Subject: A robot vacuum for our online shop

Hello,

We sell home appliances online and want our own lidar robot vacuum cleaner that also mops, for flats with hard floors, rugs and pets. It is a mid-priced product: cost matters, but returns hurt us more. We expect to sell 60,000 a year.

It must pass between chair legs 390 mm apart and under furniture 110 mm off the floor, weigh at most 4 kg empty, and cross door sills of half an inch (12.7 mm). It mustn't fall down stairs, and should notice furniture at a push of 6 N or less. We want at least 3,500 Pa of suction, 200 ml of dust and 200 ml of water. Our rating label is fixed at 14.4 V, 31 W on average and 140 minutes per charge. One charge should clean 150 m².

It has to work with two stations that we already buy, both 19 V, 1.2 A. The robot backs into the first, which touches it at the rear in two places 125 mm apart and 55.5 mm over the floor. This station also sucks the dust out through an opening in the robot's underside, 14 mm long and 40 mm across, centred 65 mm behind the middle and 10 mm to the right. The robot drives onto the second nose first. Its contacts meet the underside 10.5 mm over the floor, 123 mm ahead of the middle and 66 mm apart.

Most of our returns are hair round brushes and wheels, puddles under a parked mop, and robots broken in the parcel. Owners should clear hair and change the battery with nothing more than a screwdriver. A parked robot must not drip. In its carton it must survive a drop of 80 cm, and it must arrive switched off.

It must meet IEC 60335-2-2, and its battery UN 38.3.

Kind regards

---

## What the flat, the sill and the parcel ask

- **Energy:** 31 W × 2.33 h = 72 Wh.
- **Speed:** 150 m² in 8,400 s with a brush 0.15 m wide needs 0.12 m/s net. If turns and overlap cost over half, the robot must cruise at about 0.3 m/s.
- **Weight:** I plan 3.5 kg empty and 3.9 kg with water and dust, so 38 N.
- **Worst drive load:** both wheels climb a square 12.7 mm sill with all the weight on them.
- **Worst handling load:** the drop in the carton, with the scanner on top.

## Where things go in a 345 mm circle

| Choice | Taken | Rejected, and why |
|---|---|---|
| Dust and water | One bin with tank, drawn out at the rear with the mop under it | Lifted out through the top: the mop reaches under the chassis on both sides, so it must come off first |
| Blower | Beside the bin, left | Behind the dust room: that space is 42 mm deep and the housing is 54 mm across, and the tank would go |
| Drive wheels | On sprung arms that drop 27 mm | Fixed axles: with the 9 mm belly on a 12.7 mm sill, the wheels hang 3.7 mm in the air |
| Water feed | Peristaltic pump | Wick or drip hole: it keeps running when parked |

The wheel gear cases set the body's size. Their front corners lie √(53² + 156²) = 165 mm from the middle, and the bumper needs its wall, its travel and some clearance outside them. I take a radius of 172.5 mm.

The battery lies flat ahead of the wheels, with the main board on its bay's roof. Eight 18650 cells as 4S2P give 14.4 V × 5.2 Ah = 74.9 Wh. A single row of four would give half.

The dust room is about 41 × 123 × 46 mm, or 230 ml. The tank is about 5,400 mm² × 46 mm, or 250 ml before draft. A full tank sits some 125 mm behind the axle and lifts the nose. Two steel blocks of 94 g, 131 mm ahead of the axle, return about four fifths of that moment.

## Wheels that climb and stay down

At the sill's edge, a 66 mm wheel stands at arccos(20.3/33) = 52°. The torque is 19 N × 33 mm × sin 52° = 0.50 N m per wheel. Gears of 50.9:1 would give a short peak of just 0.5, without any margin, so I take 63.4:1, for 0.5 × 63.4/50.9 = 0.62 N m. A smooth tyre would need a friction of tan 52° = 1.28, so two staggered rows of 2 mm lugs must hook the edge.

A 370 motor drives three spur stages, 11:42, 11:49 and 11:41, which make 63.4:1. Its 4 W at 5,600 rpm is 6.8 mN m. Times 63.4 and 0.73 for losses, this is 0.31 N m, against 0.15 in steady running. At 88 rpm the robot does 0.30 m/s.

The last pinion's teeth carry 0.62 N m / 16.4 mm = 38 N at peak. Over 4.8 mm of face, with a form factor of 0.25, this is 38/(4.8 × 0.8 × 0.25) = 40 MPa in acetal, which yields at about 65; fatigue and wear need a life test. The wheel overhangs two 688 bearings, and the nearer one carries 19 N × 10/6.5 = 29 N.

The gear case is itself the arm. Its spring has a rate of 0.45 N/mm, is stretched by 30 mm and pulls 13 N at a 42 mm lever. This presses the tread down with 13 × 42/68 = 8 N, and still with about 3 N at full drop. There the arm's pin trips a switch that stops the drives.

## Getting dust up and hair out

The 40 × 151 mm roller turns at 1,200 rpm. It needs 0.06 N m. A 12 W, 8,500 rpm motor through 6.3:1 gives 13.5 mN m × 6.3 × 0.81 = 0.069. The unit floats on two stubs and follows the floor by its own weight. A silicone bellows joins it to the bin.

The blower's 44 mm impeller has a tip speed of 76 m/s at 33,000 rpm. With a pressure coefficient of 0.58, 0.58 × 1.2 × 76² = 4,000 Pa.

The pump's 5 ml/min would empty the tank in 49 minutes, so it runs in pulses.

## Touching furniture, seeing stairs

Two springs of 0.33 N/mm push the bumper out with 2.0 N together, rising to 4.6 N after 4 mm. Two pegs press switches. The bumper's lower edge rises to 13.2 mm at the nose, and its retainer lies at 13.0 mm. But the flange is drawn 0.3 mm above its ledge's outer edge, and once it settles there, these heights are 12.9 and 12.7 mm. The caster's cheeks are 30° ramps that lift the nose.

Six cliff sensors look down: two in the nose, two ahead of the wheels and two behind them. The nose pair sits 16 mm ahead of the caster's contact, which is 53 ms at full speed.

The turret's guard has its own screws into the deck. It clears the scanner by 1.6 mm above and over 3 mm at the sides, so a blow to the turret goes into the deck, as long as the guard gives way by less than that.

## Materials and processes at 60,000 a year

This volume pays for moulds. Main walls are 2 to 3 mm, with 0.6 to 1° of draft on most of them.

| Pieces | Material | Process |
|---|---|---|
| Chassis, battery cover | ABS V0, as they enclose the cells | injection moulding |
| Top shell, bumper, wheel covers, arms, roller hood | ABS | injection moulding; slides for vents and bumper face |
| Top plate | PC | injection moulding, polished cavity |
| Turret guard | PC-ABS | injection moulding |
| Bin, tank lid, dust lid | PC | injection moulding; tank lid welded |
| Gears, caster fork, latch | acetal | injection moulding |
| Roller gear case and lid | PA6 | injection moulding |
| Tyres | TPU | moulded over ABS hubs |
| Axles, caster stem, pins of caster and wheel springs | steel C10C | cold heading, zinc plated |
| Wheel springs; bumper and latch springs | spring steel; stainless 304 | coiling |
| Charge plates; cap disc | brass; aluminium | stamping |
| Rear electrodes | zinc | die casting, nickel plated |
| Roller core; counterweights | ABS profile; mild steel | sawing |
| Roller blades; bellows | NBR; silicone | pressing |
| Seals, flaps, sponge, mop pad | foam, NBR, fabric | die cutting |
| Boards | FR4 | reflow |

Bought: scanner, blower, motors, pump, battery pack, filter, bearings, switches, sensors and screws.

## Leads and the off switch

Outside the bin, all leads run to sockets round the main board. Only the scanner's and the keys' leads go to the top shell, with loops that let it be held 130 mm above the chassis. The bin gets its current through four spring contacts, so no cable is unplugged to empty it.

The power key closes a main switch that the controller then holds. Off means that only this switch and the charger hang on the pack, and so it ships.

## Building and opening it

Wheel modules, roller unit, bin and top shell are built aside. The chassis takes sensors, wheel modules, side brush motors, roller unit, blower and boards from above, then the bin from behind. The top shell is screwed on from below, and the bumper slides on from the front. Bottom cover, battery, caster, roller, side brushes and mop come last, from below.

The owner unsnaps the guard and drops the roller out, and pulls the caster out by hand. Each side brush has one screw and the battery cover two.

## Check against the brief

| Target | Verdict |
|---|---|
| Legs 390 mm apart | Met: 347 mm over the bumper's rubber rib; the soft side brushes reach further |
| Under 110 mm | Met: 95.7 mm |
| 4 kg empty | Met: 3.5 kg |
| 12.7 mm sill | Not safely met: the settled bumper's retainer is at 12.7 mm too, without any margin, so it must sit higher or the flange's gap must close. The climb is to be tested: the drive's peak of 0.62 N m is 24% above the 0.50 needed |
| Stairs | To be tested, for the 53 ms |
| 6 N push | To be tested: springs 4.6 N at most, plus switches and friction |
| 3,500 Pa | Blower 4,000 Pa; to be tested at the mouth |
| 200 ml each | Met: about 230 and 245 ml |
| 14.4 V, 31 W, 140 min | To be tested: 4% in hand before losses and ageing; if these take more, the pack needs cells above 2.6 Ah |
| 150 m² | To be tested |
| Both stations | Contacts and opening as given; docking to be tested |
| Hair, battery | Missed for the drive wheels, which can only be picked clean in place; met for roller, caster, side brushes and battery |
| No drips | To be tested: the resting pump pinches its tube shut |
| Carton drop, IEC 60335-2-2, UN 38.3 | To be tested |
| Arrives off | To be tested: it is packed switched off, but the carton must keep clear of the power key |
| Middle price | Not costed; moulds and bought parts must be priced before release |

Still open:

- At full suction the blower alone takes 40 W, so a charge then lasts under 1.9 h. Even 3,500 Pa takes it 40 × (3,500/4,000)^1.5 = 33 W, over the label's 31 W. The buyer has yet to say whether that suction may be a short boost.
- With a full tank the caster carries only about 2.4 N, an estimate to be tested. If the nose lifts, the steel blocks must grow.
- A sill above 12.7 mm catches the bumper's retainer, until that is raised.
- No beacon receiver looks backward, so the scanner alone guides the robot into the rear station. Should it miss the contacts, a rear receiver has to be added.
- The battery cover spans 165 mm between two screws, and its sag needs a test; too much of it calls for a catch at mid-span.

## Drive wheels that hair can stop

The model that follows also lacks one change here, and I won't release it before this is in:

- **Hair:** each wheel module must come out downward, by screws that the owner reaches from below and with a plug in its lead, and leave the wall beside its wheel in the chassis, so that the wheel can be unscrewed and drawn off its axle. This takes larger openings in the chassis's floor, whose stiffness has to be worked out again.

design.py (build123d, millimetres) builds the pieces and their assembly, and ends with product, the parts list, where each made piece names the folder of its shop programs. Its other words: bodies: what moves as one, the first standing still; joins: how the copies of a body hold; joints: a tree, each at 0 in the pose drawn; stops: copies that meet at the end of a range; couples: gears, screws, belts and cables; followers: pushed along until they touch; rolls: how it runs on the floor; springs: their two ends; cables: drawn only; order: each copy with the way it comes from, and how far; show: about six seconds of the product at work; along: threaded on before the wire is fixed; bends: pressed aside as the other moves; limbs: a latch, tab or flap that bends as part of its piece; yearly: how many are made in a year; spec: the ratings, loads, sizes and flows of such a product; drives: what moves each axis; tools: tool points with their payload. Part 1 of 4:

FILE: design.py
"""Round lidar robot vacuum and mop. X is forward, Y left, Z up; the origin is on the floor under the middle."""

import functools
import math

from build123d import *


# ---- Moulding and fastening
WALL = 3.0  # the chassis's floor and the deck
THIN = 2.0  # covers, cases and the bin
DRAFT = 1.0
TALL_DRAFT = 0.6  # deep walls, ribs and bosses
SHUT_OFF = 3  # edges along which the halves of a mould slide shut
COVE = 1  # radius of the inside corners between walls
LARGE, SMALL = 2.9, 2.2  # thread-forming screws
PILOT = {LARGE: 2.3, SMALL: 1.75}
CLEAR = {LARGE: 3.3, SMALL: 2.6}
FLOATING = 3.9  # clearance hole of a large screw between two large mouldings
BOSS = {LARGE: 6.0, SMALL: 4.4}
BOARD_T = 1.6
LEFT, RIGHT = 1, -1
SIDES = (LEFT, RIGHT)

# ---- Body
HEIGHT = 76
BUMPER_R = 172.5
SHELL_R = 170
SKIRT_Z, BUMPER_Z = 10.5, 11.5
BUMPER_RISE, BUMPER_NOSE_Z = (40, 165), 13.2  # between these x the bumper's lower edge rises to clear a half-inch sill
PLATE_R, PLATE_T = 156, 3
DECK_TOP = HEIGHT - PLATE_T
DECK = DECK_TOP - WALL  # the deck's underside
LEDGE_Z, LEDGE_UNDER = 70.7, 69  # the bumper's flange slides on it
INNER_R, LIP_Z = 162, 63  # the wall behind the bumper
BASE = 11  # the chassis's underside
FLOOR, BOTTOM = BASE + WALL, BASE - THIN
BOTTOM_SCREWS = [(x, side * y) for x, y in ((60, 96.5), (-40, 153), (-76, 84)) for side in SIDES]
GRID_Z, GRID_PITCH, GRID_T = 65.7, 17, 1.8  # ribs under the deck
NOSE_Z, NOSE_X, NOSE_R = 15.3, 73, 160  # the floor rises to this at the front
NOSE_TOP = NOSE_Z + WALL
TOWERS = [(x, side * y) for x, y in ((122, 52), (20, 111), (-30, 111), (-86, 136)) for side in SIDES] + [(-91, -91)]
TOWER_Z = 58  # the two front towers locate the top shell

# ---- Vents: each slot from and to, in degrees from the front
VENT_Z, VENT_PITCH, VENT_H, VENT_ROWS = 61, 4.35, 2.2, 10
SHORT_SLOTS = [(94.5, 97.5), (98.3, 102), (102.8, 107.2), (108, 113.1), (113.9, 119.8), (120.6, 127.4)]
LONG_SLOTS = [(93.5, 104.7), (105.5, 116.3), (117.1, 128.4)]
RESET_ANGLE = 108.8

# ---- Bumper
BUMPER_END, BUMPER_TRAVEL = 4.5, 4
BUMPER_CREASE = 70.8
WINDOW_ANGLE, WINDOW_Z, WINDOW_H, WINDOW_R, WINDOW_T = 82.6, 46, 27, 9, 1.0
RIB_ANGLE, RIB_Z, RIB_H, RIB_T, RIB_SUNK = 82.9, 24, 8, 3, 0.5
IR_ANGLES, IR_R, IR_Z = (0, 34, -34), 140, 48.5
IR_BOARD, IR_HOLES = (18, 28), 10.5
RETAINER_Z, RETAINER_T, RETAINER_PEG, RETAINER_PEG_D = 13, 1.5, (153.5, 22), 5
RETAINER_SEAT, RETAINER_TOP = 14.9, 16.7  # its screws' heads are sunk in cups
RETAINER_SCREWS = [(round(math.sqrt(167**2 - y * y), 1), side * y) for y in (35, 80, 140) for side in SIDES]
SPRING_Y, PUSHER_Y, PUSH_Z = 35, 80, 31
BUMPER_SPRING = dict(wire=0.5, outer=6, active_coils=10, free_length=25, fitted_length=22, ends="closed")
BUMPER_SEAT_X = 143.4
BUMPER_SWITCH_X = 131

# ---- Turret and keys
TURRET_X, TURRET_R, TURRET_TOP, TURRET_BROW = 62, 38.3, 95.7, 88.2
TURRET_POSTS, POST_W, POST_T, POST_BLEND = (90, 210, 330), 8, 3.6, 2.5
TURRET_WELL, TURRET_FOOT = 81.6, 65.5
CAP_D, CAP_T = 73, 0.61
GUARD_SCREWS = [(46, a) for a in (70, 160, 200, 290)]  # radius and angle
LIDAR_SCREWS = [(48, a) for a in (40, 125, 235, 320)]
LIDAR_Z, LIDAR_MOTOR_X = 59, 50
PILL_X, PILL = -14.5, (56.2, 23)
KEYS = (51.4, 18.2)
KEY_Y, KEY_TRAVEL = 13, 0.4
KEY_BOARD, KEY_BOARD_Z, KEY_SCREW_Y = (26, 78), 61, 34.5

# ---- Bin
BIN_ANGLE, BIN_WALL_TOP = 130.3, 66
BIN_WALL_R = 169.9
ELECTRODE_Y, ELECTRODE_Z = 62.5, 55.5
HOLDER, ELECTRODE = (37, 11.6), (23, 5.6)
LATCH_Z, LATCH_PAD, LATCH_TRAVEL, LATCH_X = 45, (42, 12), 3.5, -162
LATCH_SPRING = dict(wire=0.5, outer=5, active_coils=6, free_length=11.5, fitted_length=9, ends="closed")
LATCH_SHELF, LATCH_GUIDE_Z, LATCH_PLAY = 25, 58.5, 0.12
HOOK_R, HOOK_Z, HOOK_RAMP = 167.1, (65.6, 68.6), 30  # the latch's hook, behind the shell's rim
OVERTRAVEL = 1  # the bin is drawn as it hangs on its hook, and can be pushed in so much further
BIN_FRONT, BIN_Y, BIN_STEP, BIN_WING, BIN_R = -49, 70, -111.5, 106, 158  # at the rim
BIN_BOTTOM, BIN_RIM = FLOOR + 0.05, 62
BIN_FLOOR = BIN_BOTTOM + THIN
BIN_EAR_X = -116
BIN_SCREWS = [(side * 112, z) for side in SIDES for z in (25, 52)]
MOUTH_Y, MOUTH_Z = 28, (25, 40)
OUTLET_X, OUTLET_Z = (-96, -56), (21.5, 37)
CONTACT_Y, CONTACT_Z = -88, 44  # in the right wing's front wall
DUST_BACK, TANK_Y, CLEAN_WALL = BIN_STEP + 1.2, -60, (55.1, 56.7)  # walls of the rooms at the rim
FILTER_L, FILTER_T, FILTER_FRAME, FILTER_WEDGE = 120, 10.5, 3, 1.5  # it stands along the dust room's back; the wedge is in degrees
FILTER_PLACE, FILTER_SLANT, FILTER_GAP = (-104.4, -6), 4.5, 1.5  # its seat, slanted so that the clean air's way widens; the gasket as squeezed
SILL_COVE = 0.7  # the filter's gasket ends above it
WELD_RIDGE = 0.4
PUMP_AT, PUMP_Z, PUMP_EARS, PUMP_PORT = (-125, -71.5), 33, [(-11.3, 5.1), (5, -11.5)], (4, 4.5)
NOZZLE_AT, SPIGOT_AT = (PUMP_AT[0] + PUMP_PORT[0], PUMP_AT[1] + PUMP_PORT[1]), (PUMP_AT[0] - PUMP_PORT[0], 19.5)  # in (x, y) and in (x, z)
FILL_AT, DRAIN_AT = (-134, 30), (-119, -93)
PORT_X, PORT_Y = (-72, -58), (-30, 10)  # the station empties the bin through it
MOP_PEGS, MOP_MAGNET = [(-92, 45), (-92, -25), (-138, 10)], (-94, -80.5)
MOP_X, MOP_RAMP = (-154, -83.5), (7, 3.9)  # the ramp's reach and rise
MOP_Z, DRIP_Y, MOP_SLEEVE = 4, 45, (6.6, 3.6, 8)
GRIP_Y, GRIP_Z, GRIP_NOTCH, GRIP_TOE, GRIP_HEEL = (30, 46), 14.5, 52, 162, 7.5  # the mop holder's two ears, in a notch of the bin's wall
PULL_Y, PULL_Z = 27, 18  # between them fingers hook behind the wall
LID_Z, LID_TOP = BIN_RIM + 1.4, BIN_RIM + 3
HINGE, HINGE_X, HINGE_W, HINGE_LUG = (-73.5, 59.2), (-102, -82, -62), 5, (3, 4.5)  # the dust lid's axis in (y, z); its lugs, and how far they reach out and down
LID_LATCH_X, LID_CATCH = -80, (2.4, 12)  # how far its catch stands out and reaches down

# ---- Wheel modules
WHEEL_D, WHEEL_W, HUB_D = 66, 19, 58
AXLE_X, AXLE_Z, WHEEL_Y = -5, WHEEL_D / 2, 130.5
ARM_Y = 141  # the gear case's inner face
PIVOT_X, PIVOT_Z, DROP = 63, 17, 22
SHIFT = 0.3  # profile shift of the small pinions; their wheels have the opposite
STAGES = [(0.5, 11, 42), (0.6, 11, 49), (0.8, 11, 41)]  # module, pinion, wheel, from the motor on
SPANS = [m * (a + b) / 2 for m, a, b in STAGES]
GEAR_U = (SPANS[2] + SPANS[1], SPANS[2])  # first and second gear, ahead of the axle
MOTOR_U = sum(SPANS)
CASE_R, CASE_H = 19.3, 12.8
CASE_SCREWS = [(u, side * v) for u, v in ((12.5, 16.3), (40, 15.8)) for side in SIDES]
FINGER_X, FINGER_Z, ANCHOR_X, PEG_D = 53, 59, -16, 4
WHEEL_SPRING_Y = 151
PEG_SEAT, PEG_HEAD, HOOK_REACH = WHEEL_SPRING_Y + 1.8, (5, 1.2), 2.4  # under the pins' heads; how far the spring reaches past each pin
FINGER_L, ANCHOR_L = 24, 10.5
WHEEL_SPRING = dict(wire=0.8, outer=7, active_coils=38, free_length=44, fitted_length=FINGER_X - ANCHOR_X + 2 * HOOK_REACH, ends="hooks")  # its coils lie just apart, without initial tension
COVER_SCREWS, COVER_EAR_Z, COVER_TOP = [(-48, 136), (-5, 112.5), (70, 113.4)], 23, DECK - 1.2
LIFT_SWITCH = (31.7, 131, 50.5)
SWITCH_HOLES, SWITCH_TRAVEL = 4, 3.5

# ---- Roller unit
ROLLER_X, ROLLER_Y, ROLLER_R, ROLLER_L, CORE_D = -10, 2.5, 20, 151, 24
ROLLER_Z = ROLLER_R
BLADE_SKEW, CORE_HEX = 3.5, 14.6
DOVETAIL = [(4.2, 9.6), (3, 11.4)]  # half width and height of the strips' feet in the core
HOOD_R, HOOD_Y, HOOD_Z = 22, 82, 5.5
DUCT_X = -38
FLOAT_X, FLOAT_Z, FLOAT_Y, FLOAT, SINK = 36, 22, 89, 7, 2  # the pivot, and degrees up and down
STRAP_T = 3
ROLLER_STAGES = [(0.6, 12, 52), (0.8, 20, 29)]
ROLLER_SPANS = [m * (a + b) / 2 for m, a, b in ROLLER_STAGES]
ROLLER_MID, ROLLER_MOTOR = ROLLER_SPANS[1], sum(ROLLER_SPANS)
ROLLER_CASE_Y, ROLLER_CASE_TILT, ROLLER_CASE_H = 89, 45, 12.3
ROLLER_LID_SCREWS = [(-11, -11.5), (33, 15.5), (33, -15.5)]
ROLLER_CASE_SCREWS = [(9, 21.5), (2, -21.5)]
CATCH_Y, CATCH_Z = 58, 20.5

# ---- Side brushes
BRUSH_X, BRUSH_Y, BRUSH_R, BRUSH_ANGLE = 93, 121, 88, 234
BRUSH_EAR, BRUSH_EAR_Z = (20, 18), 27  # of the gear motor
TUFT = [(14, 8.4), (26, 7.4), (38, 4.4), (50, 2.1), (66, 1.2), (BRUSH_R, 1.1)]  # radius and height of its middle line, as the floor bends it; free, its tip hangs 3 lower

# ---- Caster, battery, board, fan, sensors
CASTER_X, CASTER_TRAIL, CASTER_D, CASTER_SKIRT = 132, 7, 20, 14
WELL_R, WELL_Z, SOCKET_Z = 19.8, 29, 43
WEIGHT, WEIGHT_AT, WEIGHT_Z = (25, 20, 24), (126.5, 34), 19.5  # two of them keep the caster loaded when the tank is full
BAY_X, BAY_Y, BAY_Z = (34, 110), 74, 33.5
BATTERY, BATTERY_Y, BATTERY_FOAM = (74.4, 137, 19.5), 4.8, 2  # cells of 18.5 x 65.2, four by two, in a sleeve with the protection board at one end
LID_SCREW = (62, 82.5)
CHARGE_X, CHARGE_Y, CHARGE_W, CHARGE_T = 123, 33, 16, 0.46
BOARD_X, BOARD_Z, MAIN_BOARD = 75, 42, (74, 140)
BOARD_HOLES = [(x, y) for x in (-32, 32) for y in (-65, 0, 65)]
FAN_X, FAN_Y, PLENUM_Z = -76, 105, 38
FAN_SCREWS = [(-23.3, -23.3), (23.3, -23.3), (-23.3, 23.3)]
BAY_SIDE, BAY_RIM, BAY_TOP = 72.8, 53, 58
# Cliff sensors in the nose, ahead of each wheel and behind it: place, floor, way of the ear
CLIFFS = [(x, side * y, z, side * way) for x, y, z, way in ((141, 54, NOSE_TOP, 111), (79.5, 124.8, NOSE_TOP, -90), (-64, 143, FLOOR, 180)) for side in SIDES]
CLIFF_EAR = 12.5
SPEAKER_AT = (-74, -108)
# The main board's sockets: place on the board, and the way that the lead leaves
UP, DOWN, AHEAD, BACK, PORT, STARBOARD = (0, 0, 1), (0, 0, -1), (1, 0, 0), (-1, 0, 0), (0, 1, 0), (0, -1, 0)
SOCKETS = {"left wheel": (-19, 65, UP), "right wheel": (-19, -65, UP), "left brush": (17, 65, UP), "right brush": (17, -65, UP), "battery": (1, -65, DOWN),
           "left front": (37, 37, AHEAD), "right front": (37, -37, AHEAD), "middle": (37, 20.5, AHEAD), "dock": (37, -20.5, AHEAD),
           "roller": (-37, 47, BACK), "fan": (-37, 32, BACK), "lidar": (-37, 13, BACK), "keys": (-37, -11, BACK), "bin": (-37, -25, BACK), "speaker": (-37, -38, BACK), "right rear": (-37, -52, BACK)}


# ---------------------------------------------------------------- outlines and features


def polar(radius, angle):
    return radius * math.cos(math.radians(angle)), radius * math.sin(math.radians(angle))


def rect(x0, x1, y0, y1, radius=0):
    with BuildSketch() as outline:
        with Locations(((x0 + x1) / 2, (y0 + y1) / 2)):
            Rectangle(abs(x1 - x0), abs(y1 - y0))
        if radius:
            fillet(outline.vertices(), radius)
    return outline.sketch


def disc(diameter, *places):
    with BuildSketch() as outline:
        with Locations(*(places or [(0, 0)])):
            Circle(diameter / 2)
    return outline.sketch


def oblong(length, width, at=(0, 0), angle=0):
    with BuildSketch() as outline:
        with Locations(at):
            SlotOverall(length, width, rotation=angle)
    return outline.sketch


def shape(points, radius=0):
    with BuildSketch() as outline:
        Polygon(*points, align=None)
        if radius:
            fillet(outline.vertices(), radius)
    return outline.sketch


def both_sides(points):
    """The left half of an outline, closed by its mirror image."""
    return [*points, *((x, -y) for x, y in reversed(points) if y)]


def pear(*circles):
    """A belt's line round circles (x, radius) that stand in a row along X."""
    with BuildSketch() as outline:
        for x, radius in circles:
            with Locations((x, 0)):
                Circle(radius)
        for (x0, r0), (x1, r1) in zip(circles, circles[1:]):
            c = (r0 - r1) / (x1 - x0)
            s = math.sqrt(1 - c * c)
            add(shape(both_sides([(x0 + r0 * c, r0 * s), (x1 + r1 * c, r1 * s)])))
    return outline.sketch


def teeth(module, count, shift=0, pinion=False):
    """Involute teeth of 20 degrees. A pinion has a tooth toward -X, a wheel a gap toward +X."""
    pitch = module * count / 2
    base = pitch * math.cos(math.radians(20))
    root, tip = pitch + module * (shift - 1.25), pitch + module * (shift + 1)
    involute = lambda r: math.tan(a := math.acos(min(base / r, 1))) - a
    thick = module * (math.pi / 2 + 2 * shift * math.tan(math.radians(20)) - 0.1)  # 0.1 module of backlash each
    half = lambda r: math.degrees(thick / (2 * pitch) + involute(pitch) - involute(r))
    low = base if base > root + 0.1 else root
    step, first = 360 / count, 180 if pinion else 180 / count
    edges = []
    for at in (first + k * step for k in range(count)):
        for way in (-1, 1):
            edges.append(Edge.make_three_point_arc(*(polar(r, at + way * half(r)) for r in (low, (low + tip) / 2, tip))))
            if low > root:
                edges.append(Edge.make_line(polar(root, at + way * half(low)), polar(low, at + way * half(low))))
        edges.append(Edge.make_line(polar(tip, at - half(tip)), polar(tip, at + half(tip))))
        edges.append(Edge.make_line(polar(root, at + half(low)), polar(root, at + step - half(low))))
    return Face(Wire(edges))


def tapered(outline, z0, z1, angle=DRAFT):
    """The outline at z0, narrowing by the draft angle on its way to z1."""
    way = Vector(0, 0, math.copysign(1, z1 - z0))
    solids = [Solid.extrude(Pos(0, 0, z0) * face, way * abs(z1 - z0)) for face in outline.faces()]
    if angle:
        neutral = Plane((0, 0, z0), z_dir=way)
        solids = [s.draft([f for f in s.faces() if abs(f.normal_at().Z) < 0.5], neutral, angle) for s in solids]
    return solids[0] if len(solids) == 1 else Compound(solids)


def edges_at(solid, z):
    """Its edges that lie level at that height."""
    return ShapeList(e for e in solid.edges() if all(abs((e @ t).Z - z) < 0.001 for t in (0, 0.5, 1)))


def domed(outline, z0, z1, angle=DRAFT, radius=COVE):
    """As tapered, and rounded at its far end: a room with coved corners, or the outside of one."""
    solid = tapered(outline, z0, z1, angle)
    return solid.fillet(radius, edges_at(solid, z1))


def coved(solid, z, radius=COVE, where=lambda at: True):
    """A wall or post that stands or hangs at that height, with a cove round its root, or along a part of it."""
    box = solid.bounding_box()
    ground = tapered(rect(box.min.X - 5, box.max.X + 5, box.min.Y - 5, box.max.Y + 5), z, z + math.copysign(1, z - box.center().Z), 0)
    standing = (solid + ground).solid()
    return standing.fillet(radius, [e for e in edges_at(standing, z) if solid.distance_to(e @ 0.5) < 0.01 and where(e @ 0.5)]) - ground


def upright_corners(solid):
    """The inside corners that stand about upright."""
    return ShapeList(e for e in solid.edges() if abs(e.tangent_at().Z) > 0.95 and e.is_interior)


def turned(profile, start=0, end=360):
    """The profile (radius, z) revolved about Z from one angle to another."""
    with BuildPart() as body:
        revolve(Plane.XZ * shape(profile), Axis.Z, end - start)
    return Rot(0, 0, start) * body.part


def across(outline, y0, y1):
    """An outline in (x, z), drawn out along Y."""
    return Plane.XZ * tapered(outline, -y0, -y1, 0)


def along(outline, x0, x1, angle=0):
    """An outline in (y, z) at x0, drawn out along X."""
    return Plane.YZ * tapered(outline, x0, x1, angle)


def ring(inner, outer, z0=0, z1=100):
    return turned([(inner, z0), (outer, z0), (outer, z1), (inner, z1)])


def pad(outline, z0, z1, angle=DRAFT):
    add(tapered(outline, z0, z1, angle))


def pocket(outline, z0, z1, angle=DRAFT):
    add(tapered(outline, z0, z1, angle), mode=Mode.SUBTRACT)


def hole(diameter, z0, z1):
    pocket(disc(diameter), z0, z1, 0)


def cut(*solids):
    add(list(solids), mode=Mode.SUBTRACT)


def keep(solid):
    add(solid, mode=Mode.INTERSECT)


def boss(z0, z1, screw, depth, root=0):
    """A drafted boss from z0 to z1, with a pilot hole of that depth in its tip, and that radius at its root."""
    post = tapered(disc(BOSS[screw] + 2 * abs(z1 - z0) * math.tan(math.radians(TALL_DRAFT))), z0, z1, TALL_DRAFT)
    add(coved(post, z0, root) if root else post)
    pocket(disc(PILOT[screw] + 0.1), z1, z1 - math.copysign(depth, z1 - z0), TALL_DRAFT)


def hook_sides(length, width):
    return tapered(rect(-5, 5, -width / 2, width / 2), -3, length + 8, 3)


def hook(length, width, ramp=0.67, nose=3):
    """A snap hook that stands on z = 0; its barb reaches 0.8 toward -X at that length. It lets go on a ramp of 45 degrees; without one, a finger lifts its nose."""
    section = shape([(0, 0), (1.5, 0), (1.25, length + nose), (0.3, length + nose), (-0.8, length + 1), (-0.8, length + ramp), (-0.13, length)])
    return across(section, -width, width) & hook_sides(length, width)


def hook_window(length, width, ramp=0.67):
    """The opening under a hook, with the room of the pin that moulds its barb."""
    return across(shape([(-2.1, -3), (0, -3), (0, 0), (-0.13, length), (-0.8, length + ramp), (-1.2, length + ramp)]), -width, width) & hook_sides(length, width)


def headed_pin(d, length, head):
    """Its head stands on z = 0, and the shank points down."""
    across_head, high = head
    return turned([(0, -length), (d / 2 - 0.4, -length), (d / 2, 0.4 - length), (d / 2, 0), (across_head / 2, 0), (across_head / 2, high - 0.3), (across_head / 2 - 0.3, high), (0, high)])


def wrapped(radius, thickness, angle, z, height, corner):
    """A round-cornered strip bent round the front, to that angle each way; radius is its inner face."""
    with BuildPart() as strip:
        add(turned([(radius, z - height / 2), (radius + thickness, z - height / 2), (radius + thickness, z + height / 2), (radius, z + height / 2)], -angle, angle))
        ends = [e for e in strip.edges().filter_by(GeomType.LINE) if abs(e.tangent_at().Z) < 0.1 and e.length < 2 * thickness]
        fillet(ends, min(corner, height / 2 - 0.1))
    return strip.part


# ---------------------------------------------------------------- top shell and what it carries


def rear_plan(back=0):
    """What lies behind the slanted gaps at the bumper's ends, with the shell's rounded corners."""
    with BuildSketch() as outline:
        with BuildLine():
            Polyline((-12, 171.6), (-12, 190), (-190, 190), (-190, -190), (-12, -190), (-12, -171.6))
            for side in SIDES:
                ThreePointArc((-12, side * 171.6), (-7, side * 169.8), (-3.2, side * 166))
            Polyline((-3.2, 166), (7.2, 148), (7.2, -148), (-3.2, -166))
        make_face()
    return Pos(-back, 0) * outline.sketch


def shell_room():
    """The inside of the rear skirt."""
    return turned([(0, SKIRT_Z), (SHELL_R - 2.2, SKIRT_Z), (SHELL_R - 2.82, 69.5), (0, 69.5)])


def bin_opening(z0=SKIRT_Z):
    x, y = polar(260, BIN_ANGLE)
    return tapered(shape(both_sides([polar(150, BIN_ANGLE), (x, y), (-260, y)])), z0, BIN_WALL_TOP + 0.3, TALL_DRAFT)


def front_opening(z0=SKIRT_Z):
    return tapered(rect(14, 260, -260, 260), z0, LIP_Z, SHUT_OFF)


def vent_slots(side):
    """The slots of one vent, cut along its slide. The right vent also has the reset hole."""
    off = lambda angle: polar(SHELL_R, angle)[0]
    rows = [list(LONG_SLOTS if k % 2 else SHORT_SLOTS) for k in range(VENT_ROWS)]
    with BuildSketch() as slots:
        if side == RIGHT:
            rows[0][3] = (110.1, SHORT_SLOTS[3][1])
            rows[1][1:2] = [(LONG_SLOTS[1][0], 107.8), (109.8, LONG_SLOTS[1][1])]
            add(disc(VENT_H, (off(RESET_ANGLE), VENT_Z - VENT_PITCH)))
        add([oblong(abs(off(b) - off(a)), VENT_H, ((off(a) + off(b)) / 2, VENT_Z - k * VENT_PITCH)) for k, row in enumerate(rows) for a, b in row])
    return across(slots.sketch, side * 120, side * 175) - shell_room()


def round_turret(places):
    return [(TURRET_X + x, y) for x, y in (polar(*p) for p in places)]


IR_PLACES = [Rot(0, 0, angle) * Pos(IR_R, 0, 0) for angle in IR_ANGLES]
IR_SCREWS = [at * Pos(-3, side * IR_HOLES, 0) for at in IR_PLACES for side in SIDES]
RESET_AT = Rot(0, 0, -RESET_ANGLE - 0.5) * Pos(155, 0, 52.5)  # its button lies in line with the hole
FLOAT_STOP_Z = ROLLER_Z + HOOD_R + THIN + (FLOAT_X - ROLLER_X) * math.sin(math.radians(FLOAT))


def deck_ribs():
    """A grid that leaves room for the wheel covers, fan, scanner and keys.."""
    half, reach = GRID_T / 2, lambda v: math.sqrt(147**2 - v * v)
    rows = [k * GRID_PITCH for k in range(7)]
    ribs = [rect(-reach(y), -44, side * y - half, side * y + half) for y in rows[:5] for side in SIDES]
    ribs += [rect(x - half, x + half, -y - half, y + half) for x, y in ((-44, rows[4]), (-60, rows[4]), (-76, rows[4]), (-92, rows[4]), (-109, 97), (-126, rows[4]))]
    for side in SIDES:
        ribs += [rect(-44 if y < 80 else -30, 8 if y < 60 else 96, side * y - half, side * y + half) for y in rows[3:]]
        ribs += [rect(x - half, x + half, side * (y0 - half), side * y1) for x, y0, y1 in ((-30, rows[3], 111), (3, rows[3], rows[6]), (20, rows[4], 111), (39, rows[4], 140), (58, rows[4], 134), (77, rows[4], 124), (96, rows[4], 110))]
    return Sketch() + ribs


def make_top_shell():
    deck = [(0, DECK), (148, DECK), (149, LEDGE_UNDER), (160, LEDGE_UNDER), (160, LEDGE_Z), (150.4, LEDGE_Z), (150.4, DECK_TOP), (0, DECK_TOP)]
    rim = [(150, DECK), (159, DECK), (159, LEDGE_UNDER), (162, LEDGE_UNDER), (166, 72.6), (166.9, 72.6), (SHELL_R - 2.82, 69.5), (SHELL_R - 2.2, SKIRT_Z), (SHELL_R + 0.2, SKIRT_Z),
           (SHELL_R - 0.45, 72), (168.8, 74.8), (167.8, 75.7), (166, 75.7), (164, 73.8), (161.5, 72.4), (156, 71.9), (150, 71.9)]
    behind_gaps = tapered(rear_plan(), SKIRT_Z, HEIGHT, TALL_DRAFT)
    behind_ends = tapered(shape(both_sides([(1.9, 152), (-20, 190), (-200, 190)])), SKIRT_Z, HEIGHT, TALL_DRAFT)
    with BuildPart() as rear:
        add(turned(rim, 85, 275))
        keep(behind_gaps)
        cut(bin_opening())
    with BuildPart() as ends:  # close the skirt toward the wall behind the bumper
        add(turned([(INNER_R - 1, SKIRT_Z), (SHELL_R - 1, SKIRT_Z), (SHELL_R - 1.6, 73.5), (165.5, 73.5), (INNER_R - 1, 71)], 85, 275))
        keep(behind_gaps)
        cut(behind_ends)
    with BuildPart() as front:  # the wall behind the bumper: deep in the gaps, a lip between them
        add(turned([(INNER_R - 2.3, LEDGE_Z), (INNER_R - 1.65, SKIRT_Z), (INNER_R + 0.65, SKIRT_Z), (INNER_R, LEDGE_Z)], -95, 95))
        cut(behind_ends, front_opening())
    with BuildPart() as fittings:
        pad(rect(ROLLER_X - 6, ROLLER_X + 6, -61, -59), DECK, FLOAT_STOP_Z, TALL_DRAFT)  # the roller unit's upper stop
        with Locations((TURRET_X, 0)):
            add(turned([(54, DECK), (54.1, 60), (55.7, 60), (55.8, DECK)], 25, 335) & tapered(rect(-60, 48, -60, 60), DECK, 60, DRAFT))
        with Locations(*(at for at in TOWERS if math.hypot(*at) < 158)):
            boss(DECK, TOWER_Z, LARGE, 11)
        with Locations(*(at for at in TOWERS if math.hypot(*at) >= 158)):
            boss(LEDGE_Z, TOWER_Z, LARGE, 11)
        with Locations(*round_turret(GUARD_SCREWS)):
            boss(DECK, TURRET_FOOT + THIN, SMALL, 4.6)
        with Locations(*round_turret(LIDAR_SCREWS)):
            boss(DECK, LIDAR_Z + 2.5, LARGE, 8)
        with Locations(*((PILL_X, side * KEY_SCREW_Y) for side in SIDES)):
            boss(DECK, KEY_BOARD_Z + BOARD_T, SMALL, 6.5)
        with Locations(*((WEIGHT_AT[0], side * WEIGHT_AT[1]) for side in SIDES)):  # keep the counterweights down
            pad(rect(7.5, 9.7, -3, 3), DECK, WEIGHT_Z + WEIGHT[2] + 0.5, TALL_DRAFT)
    with BuildPart() as shell:
        add([turned(deck), rear.part, ends.part, front.part])
        add([fittings.part, tapered(deck_ribs() - disc(PILOT[LARGE] + 2, *TOWERS), DECK, GRID_Z, TALL_DRAFT),
             *(tapered(rect(-136, -44, side * 3 * GRID_PITCH - 0.85, side * 3 * GRID_PITCH + 0.85), GRID_Z, LID_TOP + 0.4, 0) for side in SIDES)])  # these rails keep the bin down
        cut(*(vent_slots(side) for side in SIDES), tapered(disc(TURRET_WELL, (TURRET_X, 0)) + oblong(PILL[0] + 0.4, PILL[1] + 0.4, (PILL_X, 0), 90), DECK, DECK_TOP, 0),
            tapered(disc(PILOT[SMALL] + 0.04, *round_turret(GUARD_SCREWS)), DECK, DECK_TOP, 0))
    return shell.part


def make_top_plate():
    with BuildPart() as plate:
        add(turned([(0, DECK_TOP), (PLATE_R, DECK_TOP), (PLATE_R - 0.05, HEIGHT - 0.5), (PLATE_R - 0.55, HEIGHT), (0, HEIGHT)]))
        pocket(disc(TURRET_WELL, (TURRET_X, 0)) + oblong(PILL[0] + 0.5, PILL[1] + 0.5, (PILL_X, 0), 90), HEIGHT, DECK_TOP)
    return plate.part


def turret_room():
    """The cone that the posts stand on: cap and collar are moulded past each other along it."""
    return turned([(0, TURRET_FOOT - 30), (TURRET_R + 0.7, TURRET_FOOT - 30), (TURRET_R + 0.7, HEIGHT + 0.6), (TURRET_R, TURRET_BROW), (0, TURRET_BROW)])


def post_outline():
    """A post seen from outside, in (width, z); it blends into the cap."""
    half, lean, blend = POST_W / 2, math.tan(math.radians(3)), POST_BLEND
    with BuildSketch() as outline:
        with BuildLine():
            for side in SIDES:
                root = (side * half, TURRET_BROW - blend)
                Line((side * (half - lean * (root[1] - TURRET_FOOT)), TURRET_FOOT), root)
                TangentArc(root, (side * (half + blend), TURRET_BROW - 0.1), tangent=(side * lean, 1))
                Line((side * (half + blend), TURRET_BROW - 0.1), (side * (half + blend + 0.3), TURRET_TOP))
            for y, z in ((half - lean * (TURRET_BROW - blend - TURRET_FOOT), TURRET_FOOT), (half + blend + 0.3, TURRET_TOP)):
                Line((-y, z), (y, z))
        make_face()
    return outline.sketch


def make_turret_guard():
    r, collar = TURRET_R, HEIGHT + 0.6
    with BuildPart() as posts:
        add(turned([(r - POST_T, TURRET_TOP - 2), (r - 1.5, TURRET_TOP - 2), (r - 1.5, TURRET_BROW), (r, TURRET_BROW), (r + 0.7, collar), (r + 1.2, collar), (r + 1.2, TURRET_FOOT),
                    (r + 1 - POST_T, TURRET_FOOT), (r + 0.7 - POST_T, collar)]))
        keep(Compound([Rot(0, 0, angle) * along(post_outline(), r - 8, r + 6) for angle in TURRET_POSTS]))
    with BuildPart() as guard:
        add(turned([(0, TURRET_TOP), (r - 1.2, TURRET_TOP), (r - 0.45, TURRET_TOP - 0.35), (r - 0.1, TURRET_TOP - 1.2), (r, TURRET_BROW), (r - 2, TURRET_BROW), (r - 2.3, TURRET_TOP - 2.6), (0, TURRET_TOP - 2.6)]))
        fillet(edges_at(guard.part, TURRET_TOP - 2.6), COVE)
        hole(CAP_D + 0.3, TURRET_TOP - CAP_T, TURRET_TOP)
        add(turned([(r + 0.7, collar), (r + 2.1, collar), (r + 2.3, TURRET_FOOT), (r + 0.85, TURRET_FOOT)]))
        add(posts.part)
        for radius, angle in GUARD_SCREWS:
            with Locations(Rot(0, 0, angle) * Pos(radius, 0)):
                pad(shape(both_sides([(r + 1.1 - radius, 6.5), (1.4, 3.1)])) + disc(7), TURRET_FOOT, TURRET_FOOT + THIN, 0)
                hole(CLEAR[SMALL], TURRET_FOOT, TURRET_FOOT + THIN)
        fillet([e for e in edges_at(guard.part, TURRET_FOOT + THIN).filter_by(GeomType.CIRCLE) if e.radius > r], COVE)
    return guard.part


def make_cap_disc():
    with BuildPart() as cap:
        pad(disc(CAP_D), 0, CAP_T, 0)
    return cap.part


BEZEL_FOOT = DECK - 1.5


def make_key_bezel():
    with BuildPart() as bezel:
        pad(oblong(*PILL, angle=90), DECK, HEIGHT)
        chamfer(bezel.edges().group_by(Axis.Z)[-1], 0.5)
        pad(oblong(PILL[0] + 4, PILL[1] + 4, angle=90), BEZEL_FOOT, DECK, 0)
        pocket(oblong(KEYS[0] + 0.75, KEYS[1] + 0.75, angle=90), BEZEL_FOOT, HEIGHT)
    return bezel.part


KEY_STEM_Z = KEY_BOARD_Z + BOARD_T + 5  # on the switch's button
KEY_FLANGE = BEZEL_FOOT - 0.25  # with play, so that no tolerance presses the switch


def make_key():
    """The left half of the pill; turned round it is the right one."""
    half = lambda grow, gap: oblong(KEYS[0] + 2 * grow, KEYS[1] + 2 * grow, angle=90) & rect(-30, 30, gap, 40)
    with BuildSketch() as room:
        add(half(-1.3, 1.5))
        fillet(room.vertices().group_by(Axis.Y)[0], 2 * COVE)
    with BuildPart() as key:
        pad(half(0.15, 0.1), KEY_FLANGE, HEIGHT - 0.1)
        chamfer(key.edges().group_by(Axis.Z)[-1], 0.3)
        pad(half(1.4, 0.1), KEY_FLANGE - 1.1, KEY_FLANGE, 0)
        cut(domed(room.sketch, KEY_FLANGE - 1.1, HEIGHT - 1.8, radius=0.8))
        pad(disc(2.8, (0, KEY_Y)), HEIGHT - 1.8, KEY_STEM_Z)
    return key.part


# ---------------------------------------------------------------- bumper

FLANGE_Z, FLANGE_TOP = LEDGE_Z + 0.4, 72.2  # it lies 0.4 over the ledge, with 0.8 of room under the top plate
BUMPER_BOSS_Z = 24
PUSHER_X = BUMPER_SWITCH_X + 3 + SWITCH_TRAVEL + 1  # 1 ahead of the switch's plunger
SPRING_END_X = BUMPER_SEAT_X + BUMPER_SPRING["fitted_length"]


def bumper_room():
    return turned([(0, BUMPER_Z), (BUMPER_R - 2.4, BUMPER_Z), (BUMPER_R - 3.05, FLANGE_Z - 0.25), (155.2, FLANGE_Z), (0, FLANGE_Z)])


def behind_bumper():
    return tapered(shape(both_sides([(BUMPER_END + 11.4, 151), (BUMPER_END + 0.7, 169.6), (BUMPER_END + 0.7, 200), (-30, 200)])), BUMPER_Z, HEIGHT + 1, TALL_DRAFT)


def under_bumper():
    (start, end), low = BUMPER_RISE, BUMPER_Z - 5
    return across(shape([(start, low), (start, BUMPER_Z), (end, BUMPER_NOSE_Z), (210, BUMPER_NOSE_Z), (210, low)]), -210, 210)


BUMPER_CROWN = [(BUMPER_R - 0.1, BUMPER_CREASE), (169.2, HEIGHT), (166.3, HEIGHT), (164.2, 74), (161.5, FLANGE_TOP + 0.1), (155.3, FLANGE_TOP), (155.2, FLANGE_Z)]  # from the crease to the flange's edge


def make_bumper():
    r = BUMPER_R
    section = [(r, BUMPER_Z), *BUMPER_CROWN, (r - 3.05, FLANGE_Z - 0.25), (r - 2.4, BUMPER_Z)]
    with BuildPart() as bumper:
        add(turned(section, -90, 90))
        cut(behind_bumper(), under_bumper(), wrapped(r - WINDOW_T, 3, WINDOW_ANGLE + 0.1, WINDOW_Z, WINDOW_H + 0.6, WINDOW_R + 0.3))
        cut(wrapped(r - RIB_SUNK, 3, RIB_ANGLE + 0.1, RIB_Z, RIB_H + 0.4, RIB_H / 2))
        for angle in IR_ANGLES:  # openings behind the window
            y = polar(r, angle)[1]
            cut(along(rect(y - 12, y + 12, WINDOW_Z - 1, WINDOW_Z + 11, 2), 120, 180))
        for at in RETAINER_AT:
            with Locations(at):
                pad(disc(4.6) + rect(0, 4, -2.3, 2.3), BUMPER_BOSS_Z, RETAINER_TOP)
                hole(PILOT[SMALL], RETAINER_TOP, BUMPER_BOSS_Z - 1.2)
        for side in SIDES:  # pegs that grip and guide the springs, and pegs that press the switches
            add(along(disc(7, (side * SPRING_Y, PUSH_Z)), SPRING_END_X + 2, SPRING_END_X, DRAFT))
            add(along(disc(BUMPER_SPRING["outer"] - 2 * BUMPER_SPRING["wire"] + 0.08, (side * SPRING_Y, PUSH_Z)), SPRING_END_X, SPRING_END_X - 2.5))
            add(along(disc(4.4, (side * SPRING_Y, PUSH_Z)), SPRING_END_X - 2.5, BUMPER_SEAT_X + BUMPER_TRAVEL, 1.5))  # its tip takes a hard knock
            add(along(disc(3.6, (side * PUSHER_Y, PUSH_Z)), 151.2, PUSHER_X, DRAFT))
    return bumper.part


def make_infrared_window():
    with BuildPart() as window:
        add(wrapped(BUMPER_R - WINDOW_T, WINDOW_T, WINDOW_ANGLE, WINDOW_Z, WINDOW_H, WINDOW_R))
    return window.part


def make_bumper_rib():
    with BuildPart() as rib:
        add(wrapped(BUMPER_R - RIB_SUNK, RIB_T, RIB_ANGLE, RIB_Z, RIB_H, RIB_H / 2))
    return rib.part


RETAINER_AT = [Pos(x, y) * Rot(0, 0, math.degrees(math.atan2(y, x))) for x, y in RETAINER_SCREWS]


def retainer_cup(reach):
    """The room for a screw's head; it is open outward."""
    return tapered(disc(4.8) + rect(0, reach, -2.4, 2.4), RETAINER_Z, RETAINER_SEAT)


def make_bumper_retainer():
    """Slides under the chassis's nose."""
    (x, y), top = RETAINER_PEG, RETAINER_Z + RETAINER_T
    with BuildPart() as retainer:
        add(turned([(156, RETAINER_Z), (169.8, RETAINER_Z), (169.8, top), (156, top)], -59, 59))
        with Locations(*((x, side * y) for side in SIDES)):
            pad(disc(8) + shape(both_sides([(-2.5, 3), (3.5, 14), (7, 14)])), RETAINER_Z, top, 0)
            pad(disc(8), top, NOSE_Z - 0.35, 0)  # only these shoulders guide it, so a warped bumper isn't pinched
            pad(disc(RETAINER_PEG_D), top, NOSE_TOP + 0.5)
            pocket(disc(1.8), RETAINER_Z, NOSE_TOP - 1)
        with Locations(*((BRUSH_X, side * BRUSH_Y) for side in SIDES)):
            hole(16, RETAINER_Z, top)
        with Locations(*RETAINER_AT):
            pad(rect(-2.9, 2.6, -4, 4), top, RETAINER_TOP)
            cut(retainer_cup(4))
            hole(CLEAR[SMALL], RETAINER_SEAT, RETAINER_TOP)
    return retainer.part


def coil(spring):
    with BuildPart() as tube:
        pad(disc(spring["outer"]), 0, spring["fitted_length"], 0)
        hole(spring["outer"] - 2 * spring["wire"], 0, spring["fitted_length"])
    return tube.part


def make_bumper_spring():
    return coil(BUMPER_SPRING)


def make_wheel_spring():
    with BuildPart() as spring:  # open where its two eyes lie round their pins
        add(coil(WHEEL_SPRING))
        cut(across(disc(PEG_HEAD[0] + 0.2, (0, HOOK_REACH), (0, WHEEL_SPRING["fitted_length"] - HOOK_REACH)), -5, 5))
    return spring.part


def make_latch_spring():
    return coil(LATCH_SPRING)


# ---------------------------------------------------------------- bin, tank and mop


def ear_face(z):
    """Where the wall's bosses meet the bin's drafted ears."""
    return BIN_EAR_X + (BIN_RIM - z) * math.tan(math.radians(TALL_DRAFT))


def make_bin_wall():
    """The bin's black outer wall, with the latch's guides behind it."""
    inner = BIN_WALL_R - 2.3
    with BuildPart() as fittings:
        for y, z in BIN_SCREWS:
            add(along(disc(6.3, (y, z)), -132, ear_face(z), TALL_DRAFT))
        for side in SIDES:
            add(along(rect(side * 23.3, side * 25, LATCH_SHELF - 1, 58), -169, LATCH_X + 2, TALL_DRAFT))
            add(along(rect(side * 21.7, side * 23.6, 29, 57), -169, LATCH_X - 1 - LATCH_PLAY, TALL_DRAFT))
            add(along(rect(side * 2.8, side * 4.4, LATCH_SHELF - 1, LATCH_SHELF + 4), -169, LATCH_X + 3, TALL_DRAFT))
        add(along(rect(-7, 7, LATCH_GUIDE_Z, LATCH_GUIDE_Z + 1.6), -169, LATCH_X - 1 - LATCH_PLAY, TALL_DRAFT))  # guides the latch just under its hook
        keep(tapered(disc(2 * inner + 1), 0, HEIGHT, 0))
    with BuildPart() as shelves:
        add(along(rect(-82, 82, LATCH_SHELF - 2.2, LATCH_SHELF), -169, -147, TALL_DRAFT) & ring(BIN_R + 1, 180))  # seats the spring, and carries the hand's pull across the wall
        add([along(rect(-22.5, 22.5, z, z + 1.6), -169, LATCH_X - gap, TALL_DRAFT) for z, gap in ((32.6, 2.8), (52, 1.3))])  # stiffen the latch's window
        keep(tapered(disc(2 * inner + 1), 0, HEIGHT, 0))
    with BuildPart() as wall:
        add([turned([(inner, SKIRT_Z), (BIN_WALL_R, SKIRT_Z), (BIN_WALL_R, BIN_WALL_TOP), (inner, BIN_WALL_TOP)], BIN_ANGLE + 0.5, 360 - BIN_ANGLE - 0.5), shelves.part])
        fillet(wall.edges().filter_by(GeomType.ELLIPSE).filter_by(lambda e: math.hypot((e @ 0.5).X, (e @ 0.5).Y) > inner - 0.01 and e.length > 20), 0.6)  # small, so that the face doesn't sink
        add(fittings.part)
        cut(along(rect(-GRIP_NOTCH, GRIP_NOTCH, 5, GRIP_Z + 0.5, 1.5) + rect(-PULL_Y, PULL_Y, 6, PULL_Z, 2.5), -175, -150))
        cut(*(along(oblong(HOLDER[0] + 0.4, HOLDER[1] + 0.4, (side * ELECTRODE_Y, ELECTRODE_Z)), -175, -140) for side in SIDES))
        cut(along(rect(-LATCH_PAD[0] / 2 - 0.3, LATCH_PAD[0] / 2 + 0.3, LATCH_Z - LATCH_PAD[1] / 2 - LATCH_TRAVEL, LATCH_Z + LATCH_PAD[1] / 2, 6), -175, -160))
        cut(*(along(disc(PILOT[LARGE] + 0.1, at), BIN_EAR_X + 1, BIN_EAR_X - 8.6, TALL_DRAFT) for at in BIN_SCREWS))
    return wall.part


def make_electrode_holder():
    """About its own middle height, so that turned over it fits the other side."""
    inner = BIN_WALL_R - 2.3
    with BuildPart() as holder:
        add(along(oblong(*HOLDER, (ELECTRODE_Y, 0)), -175, -140) & ring(inner, BIN_WALL_R, -10, 10))
        add(along(oblong(HOLDER[0] + 6, HOLDER[1] + 1, (ELECTRODE_Y, 0)), -175, -130) & ring(inner - 1.2, inner, -10, 10))
        cut(along(oblong(ELECTRODE[0] + 0.5, ELECTRODE[1] + 0.5, (ELECTRODE_Y, 0)), -175, -140))
    return holder.part


ELECTRODE_SEAT = BIN_WALL_R - 3.5


def make_electrode():
    at = (ELECTRODE_Y, 0)
    with BuildPart() as electrode:
        add(along(oblong(ELECTRODE[0] + 0.3, ELECTRODE[1] + 0.3, at), -146, -168, TALL_DRAFT) & ring(ELECTRODE_SEAT, BIN_WALL_R + 1.6, -10, 10))
        add(along(oblong(ELECTRODE[0] + 3, ELECTRODE[1] + 3, at), -175, -140) & ring(ELECTRODE_SEAT - 1, ELECTRODE_SEAT, -10, 10))
        cut(along(oblong(ELECTRODE[0] - 2, ELECTRODE[1] - 2, at), -144, -168, TALL_DRAFT) & ring(150, BIN_WALL_R + 0.4, -10, 10))
    return electrode.part


LATCH_FOOT = LATCH_SHELF + LATCH_SPRING["fitted_length"]
HOOK_TIP = LATCH_X + 1 - (HOOK_Z[1] - HOOK_Z[0]) / math.tan(math.radians(HOOK_RAMP))


def hook_ramp():
    """The room under the ramp of the latch's hook."""
    (low, high), front = HOOK_Z, LATCH_X + 1
    return across(shape([(front, low - 3), (front, low), (HOOK_TIP, high), (-170, high), (-170, low - 3)]), -8, 8)


def make_bin_latch():
    """Pushed down by its grooved pad, its hook passes under the top shell's rim."""
    back, front, top = LATCH_X - 1, LATCH_X + 1, HOOK_Z[0] - 1
    bin_face = lambda z: (BIN_RIM - z) * math.tan(math.radians(TALL_DRAFT)) - BIN_R
    with BuildPart() as latch:
        add(along(shape(both_sides([(LATCH_FOOT - 4, 1.5), (LATCH_FOOT, 1.5), (LATCH_FOOT, 23), (56, 23), (56, 7), (top, 7)])).mirror(Plane(origin=(0, 0, 0), z_dir=(1, -1, 0))), back, front))
        add(along(oblong(*LATCH_PAD, (0, LATCH_Z)), back, -172, TALL_DRAFT) & ring(150, BIN_WALL_R + 0.7))
        fillet([e for e in latch.edges() if abs((e @ 0.5).X - back) < 0.01 and abs((e @ 0.5).Y) < 22 and abs((e @ 0.5).Z - LATCH_Z) < LATCH_PAD[1] / 2 + 0.1], 0.8)
        room = (along(oblong(LATCH_PAD[0] - 3.6, LATCH_PAD[1] - 3.6, (0, LATCH_Z)), front, -172, TALL_DRAFT) & ring(150, BIN_WALL_R - 1.6)).solid()
        cut(room.fillet(COVE, room.faces().sort_by(Axis.X)[0].edges()))
        cut(*(along(oblong(LATCH_PAD[0] - 12, 1.5, (0, LATCH_Z + 2.8 * k)), -160, -172) & ring(BIN_WALL_R - 0.1, 175) for k in (-1, 0, 1)))
        add((along(rect(-7, 7, top, 70), front, back) + along(rect(-7, 7, top, 70), back, -169, DRAFT)) & hook_ramp() & ring(150, HOOK_R))
        fillet([e for e in edges_at(latch.part, top) if abs((e @ 0.5).X - back) < 0.01], 0.8)
        add([along(rect(-3, 3, z, z + 1.6), front, bin_face(z + 1.6) - LATCH_PLAY, 0) for z in (LATCH_FOOT + 0.5, LATCH_GUIDE_Z)])  # skids
    return latch.part


FILTER_AT = Pos(FILTER_PLACE) * Rot(0, 0, -FILTER_SLANT)
HINGE_PIN = (2, 55, (3.5, 0.8))  # diameter, length and head


def bin_plan():
    """Its chamfered front corners find the bay, and pass the outlet's seal."""
    with BuildSketch() as outline:
        add([shape(both_sides([(BIN_FRONT, BIN_Y - 3), (BIN_FRONT - 3, BIN_Y), (BIN_STEP - 1, BIN_Y)])), disc(2 * BIN_R) & rect(-200, BIN_STEP, -BIN_WING, BIN_WING)])
        fillet([v for v in outline.vertices() if v.X < BIN_STEP + 1 and abs(v.Y) < BIN_Y + 1], COVE)
    return outline.sketch


def wing_room(y0, y1, grow=0):
    """A room behind the bin's step, from one y to another."""
    with BuildSketch() as outline:
        add(disc(2 * (BIN_R - THIN + grow)) & rect(-200, BIN_STEP - THIN + grow, y0 - grow, y1 + grow))
        fillet(outline.vertices(), 2 * COVE + grow)
    return outline.sketch


def tank_plan(grow=0):
    return wing_room(TANK_Y, BIN_R, grow)

def bin_openings():
    """What the front slide and the left slide cut."""
    front = [along(rect(-MOUTH_Y, MOUTH_Y, *MOUTH_Z, 3), BIN_FRONT - 3.5, BIN_FRONT + 30), along(rect(CONTACT_Y - 6.5, CONTACT_Y + 6.5, CONTACT_Z - 3, CONTACT_Z + 3), BIN_STEP - 3.5, BIN_FRONT + 30)]
    ears = [along(disc(CLEAR[LARGE], at), BIN_EAR_X - 1, BIN_FRONT + 30) for at in BIN_SCREWS]
    return front, ears, across(rect(*OUTLET_X, *OUTLET_Z, 3), BIN_Y - 3.2, BIN_Y + 80)


def spigot_slide(start):
    """It forms the tank's spigot, and leaves the hole for the electrodes' leads in the dry room's wall."""
    return across(disc(4.6, SPIGOT_AT), start, -130)


def spigot_bore():
    return across(disc(1.3, SPIGOT_AT), TANK_Y + 1, TANK_Y - 8)


def bin_rooms():
    """Dust room, a dry room for the pump and contacts in the right wing, and the water tank."""
    front, side, (low, high), end = BIN_FRONT - THIN, BIN_Y - THIN, CLEAN_WALL, FILTER_PLACE[0] + 4.5
    with BuildSketch() as dust:  # behind the wall that stands in it, the clean air reaches the outlet
        add(rect(DUST_BACK, front, -side, side) - rect(end, BIN_FRONT, low, high))
        fillet([v for v in dust.vertices() if v.X > end + 1 and abs(v.Y) > side - 1], 3 * COVE)
        fillet([v for v in dust.vertices() if v.X < DUST_BACK + 1 or v.X > end + 1 and low - 1 < v.Y < high + 1], 2 * COVE)
    return [domed(room, BIN_RIM, BIN_FLOOR, TALL_DRAFT) for room in (dust.sketch, wing_room(-BIN_R, TANK_Y - THIN), tank_plan())]


def filter_seat():
    """In the filter's frame: X toward the dust, Y along it. A sill and two jambs carry its gasket, and two wedges press it on them."""
    half, high = FILTER_L / 2, BIN_RIM - BIN_FLOOR
    face, lean = FILTER_GAP + FILTER_T + 0.05, (high - 1) * math.tan(math.radians(FILTER_WEDGE))
    wedge = shape([(face, BIN_FLOOR), (face + 3.2, BIN_FLOOR), (face + 2.7, BIN_RIM - 1), (face + lean, BIN_RIM - 1)])
    with BuildPart() as seat:
        pad(rect(-2.4, 0, half - 8, half + 2.6), BIN_FLOOR, BIN_RIM, TALL_DRAFT)  # wide, so that it stops the key of a filter that is turned round
        pad(rect(-2.4, 0, -half - 3, FILTER_FRAME + 0.5 - half), BIN_FLOOR, BIN_RIM, TALL_DRAFT)
        add(coved(tapered(rect(-1.6, 0, -half, half), BIN_FLOOR, BIN_FLOOR + FILTER_FRAME, TALL_DRAFT), BIN_FLOOR, SILL_COVE, where=lambda at: abs(at.Y) < 1))
        pad(shape([(0, -half), (0, -20), (-4.6, -20), (-1.6, -half)]), BIN_FLOOR, BIN_FLOOR + FILTER_FRAME, TALL_DRAFT)
        add([tapered(rect(5, 7.6, side * (half + 0.1), side * (half + 2.6)), BIN_FLOOR, BIN_RIM - 1, TALL_DRAFT) for side in SIDES])  # locate it endwise
        add([across(wedge, -70, 70) & tapered(rect(0, 30, y0, y1), BIN_FLOOR, BIN_RIM, TALL_DRAFT) for y0, y1 in ((half - 3.5, half + 3.4), (-half - 2, 3.5 - half))])
    return seat.part


def hinge_lug(x):
    """The lug and its slot. The middle one is open upward and the others downward: together they hold the lid's pin."""
    (y, z), (out, down), r = HINGE, HINGE_LUG, HINGE_PIN[0] / 2 + 0.1
    mouth = z + (6 if x == HINGE_X[1] else -6)
    cheeks = tapered(rect(x - HINGE_W / 2, x + HINGE_W / 2, y - 2 * out, 0), BIN_RIM, z - down, SHUT_OFF)
    lug = tapered(rect(x - HINGE_W, x + HINGE_W, y - out, 1 - BIN_Y), BIN_RIM, z - down, TALL_DRAFT) & cheeks
    return lug, along(disc(2 * r, HINGE) + shape([(y - r, z), (y + r, z), (y + r + 0.1, mouth), (y - r - 0.1, mouth)]), x - HINGE_W, x + HINGE_W) & lug


def make_bin():
    catch, catch_drop = LID_CATCH
    with BuildPart() as tub:
        add(domed(bin_plan(), BIN_RIM, BIN_BOTTOM, TALL_DRAFT, 2 * COVE))
        cut(across(shape([(BIN_FRONT - 2.2, BIN_BOTTOM), (BIN_FRONT + 1, BIN_BOTTOM), (BIN_FRONT + 1, BIN_BOTTOM + 2.6)]), -BIN_Y, BIN_Y))  # leads it onto the bay's ledges
        add([tapered(rect(BIN_EAR_X, BIN_EAR_X + 2.7, side * (BIN_WING - 1), side * 116.5), BIN_RIM, 20, TALL_DRAFT) for side in SIDES])
        fillet(upright_corners(tub.part).filter_by(lambda e: abs((e @ 0.5).Y) > BIN_WING - 1), COVE)
        add([lug - slot for lug, slot in map(hinge_lug, HINGE_X)])
        add([tapered(rect(x - 0.9, x + 0.9, BIN_Y - 1, BIN_Y + catch), BIN_RIM, BIN_RIM - catch_drop, TALL_DRAFT) for x in (LID_LATCH_X + 4.5 * k for k in (-1, 0, 1))])
        backs = Sketch() + [rect(-170, -130, y - 0.9, y + 0.9) for y in (side * ELECTRODE_Y + off for side in SIDES for off in (-7, 7))]
        pad(backs & (disc(2 * (ELECTRODE_SEAT - 0.95)) - disc(2 * BIN_R - 2)), BIN_RIM, ELECTRODE_Z - 5.5, TALL_DRAFT)  # these ribs take the docking force from the electrodes
        cut(*bin_rooms())
        add(FILTER_AT * filter_seat())
        fillet(upright_corners(tub.part).filter_by(lambda e: e.length > 30 and 9 < (FILTER_AT.inverse() * Pos(e @ 0.5)).position.X < 20), SILL_COVE)  # the wedges' roots
        add(Plane.XZ * tapered(disc(2.7, SPIGOT_AT), THIN - TANK_Y, THIN + 4.5 - TANK_Y))  # spigot and nozzle take a tube of 2 bore
        front, ears, outlet = bin_openings()
        cut(*front, *ears, outlet, spigot_slide(TANK_Y - 15), spigot_bore())
        pocket(rect(*PORT_X, *PORT_Y, 3) + disc(3, DRAIN_AT), BIN_FLOOR, BIN_BOTTOM, 0)
        with Locations(*((PUMP_AT[0] + x, PUMP_AT[1] + y) for x, y in PUMP_EARS)):
            boss(BIN_FLOOR, PUMP_Z, SMALL, 6)
        with Locations(NOZZLE_AT):
            pad(disc(2.7), BIN_FLOOR, BIN_FLOOR + 4)
            pad(disc(3.6), BIN_BOTTOM, BIN_BOTTOM - 4)
            pocket(disc(1.3), BIN_BOTTOM - 4, BIN_FLOOR + 4, TALL_DRAFT)
        with Locations(*MOP_PEGS):
            pad(disc(4), BIN_BOTTOM, BIN_BOTTOM - 4, 0)
            pad(disc(4), BIN_BOTTOM - 4, BIN_BOTTOM - 5, 25)
    return tub.part


def make_tank_lid():
    """It is drawn as moulded, standing on its energy director: the horn melts this ridge all round the tank, and the lid sinks onto the rim."""
    under = BIN_RIM + WELD_RIDGE
    with BuildPart() as lid:
        pad(disc(2 * (BIN_WALL_R - 2.8)) & rect(-200, BIN_STEP - 0.6, -BIN_WING, BIN_WING), under, LID_TOP, 0)
        pocket(rect(-175, LATCH_X + 1 + 2 * LATCH_PLAY, -8, 8), under, LID_TOP, 0)
        pad(tank_plan(1.2) - tank_plan(0.2), under, BIN_RIM, 42)
        pad(tank_plan(-0.15) - tank_plan(-1.6), under, BIN_RIM - 2, 0)  # locates it, and keeps the flash out of the water
        with Locations(FILL_AT):
            pocket(disc(22) + rect(-4, 4, 0, 19, 2), LID_TOP - 1.2, LID_TOP, 0)
            hole(14, under, LID_TOP)
    return lid.part


def make_fill_plug():
    """A bead holds it under the lid, a tab pulls it, and a pinhole lets air follow the water.."""
    with BuildPart() as plug:
        pad(disc(21.2) + rect(-3, 3, 0, 15, 1.5), 0, 1.2, 0)
        add(turned([(7.2, 0), (7.2, -1.4), (7.6, -1.8), (7.6, -2.2), (6.6, -3.4), (5.4, -3.4), (5.6, 0)]))
        hole(0.6, 0, 1.2)
    return plug.part


LID_HOOK = (LID_Z - BIN_RIM + LID_CATCH[1] + 0.05, 16, 0)  # length, width, and no ramp
LID_HOOK_AT = Pos(LID_LATCH_X, BIN_Y + LID_CATCH[0] + 0.1, LID_Z) * Rot(0, 0, 90) * Rot(180, 0, 0)
KNUCKLE_X = (HINGE_X[0] - HINGE_W - 0.2, HINGE_X[-1] + HINGE_W + 0.2)
KNUCKLE_GRIP = 0.01  # light, as PC crazes under a tight fit; the pin's knurl holds it
LID_SWING = round(math.degrees(math.atan2(HINGE_LUG[1], HINGE_LUG[0] - 0.08) + math.asin((LID_Z - HINGE[1]) / math.hypot(HINGE_LUG[1], HINGE_LUG[0] - 0.08))), 1)  # its tail then lies on the lugs


def knuckle_bores():
    return [along(disc(HINGE_PIN[0] - KNUCKLE_GRIP, HINGE), x - HINGE_W / 2, x + HINGE_W / 2) for x in KNUCKLE_X]


def make_dust_lid():
    """Hinged on the right."""
    y, z = HINGE
    with BuildPart() as lid:
        pad(rect(BIN_STEP - 0.3, BIN_FRONT, y - 4.4, BIN_Y + 6, 1.5) - rect(-120, BIN_STEP + 0.4, -90, y + 5.5), LID_Z, LID_TOP, 0)
        eye = disc(5.2, HINGE) + shape([(y - 2.6, z), (y + 2.6, z), (y + 2.7, LID_Z), (y - 2.7, LID_Z)])
        add([along(eye, x - HINGE_W, x + HINGE_W) & tapered(rect(x - HINGE_W / 2, x + HINGE_W / 2, y - 5, y + 5), LID_Z, z - 3, TALL_DRAFT) for x in KNUCKLE_X])
        cut(*knuckle_bores())
        with Locations(LID_HOOK_AT):
            cut(hook_window(*LID_HOOK))
            add(hook(*LID_HOOK, nose=7))
    return lid.part
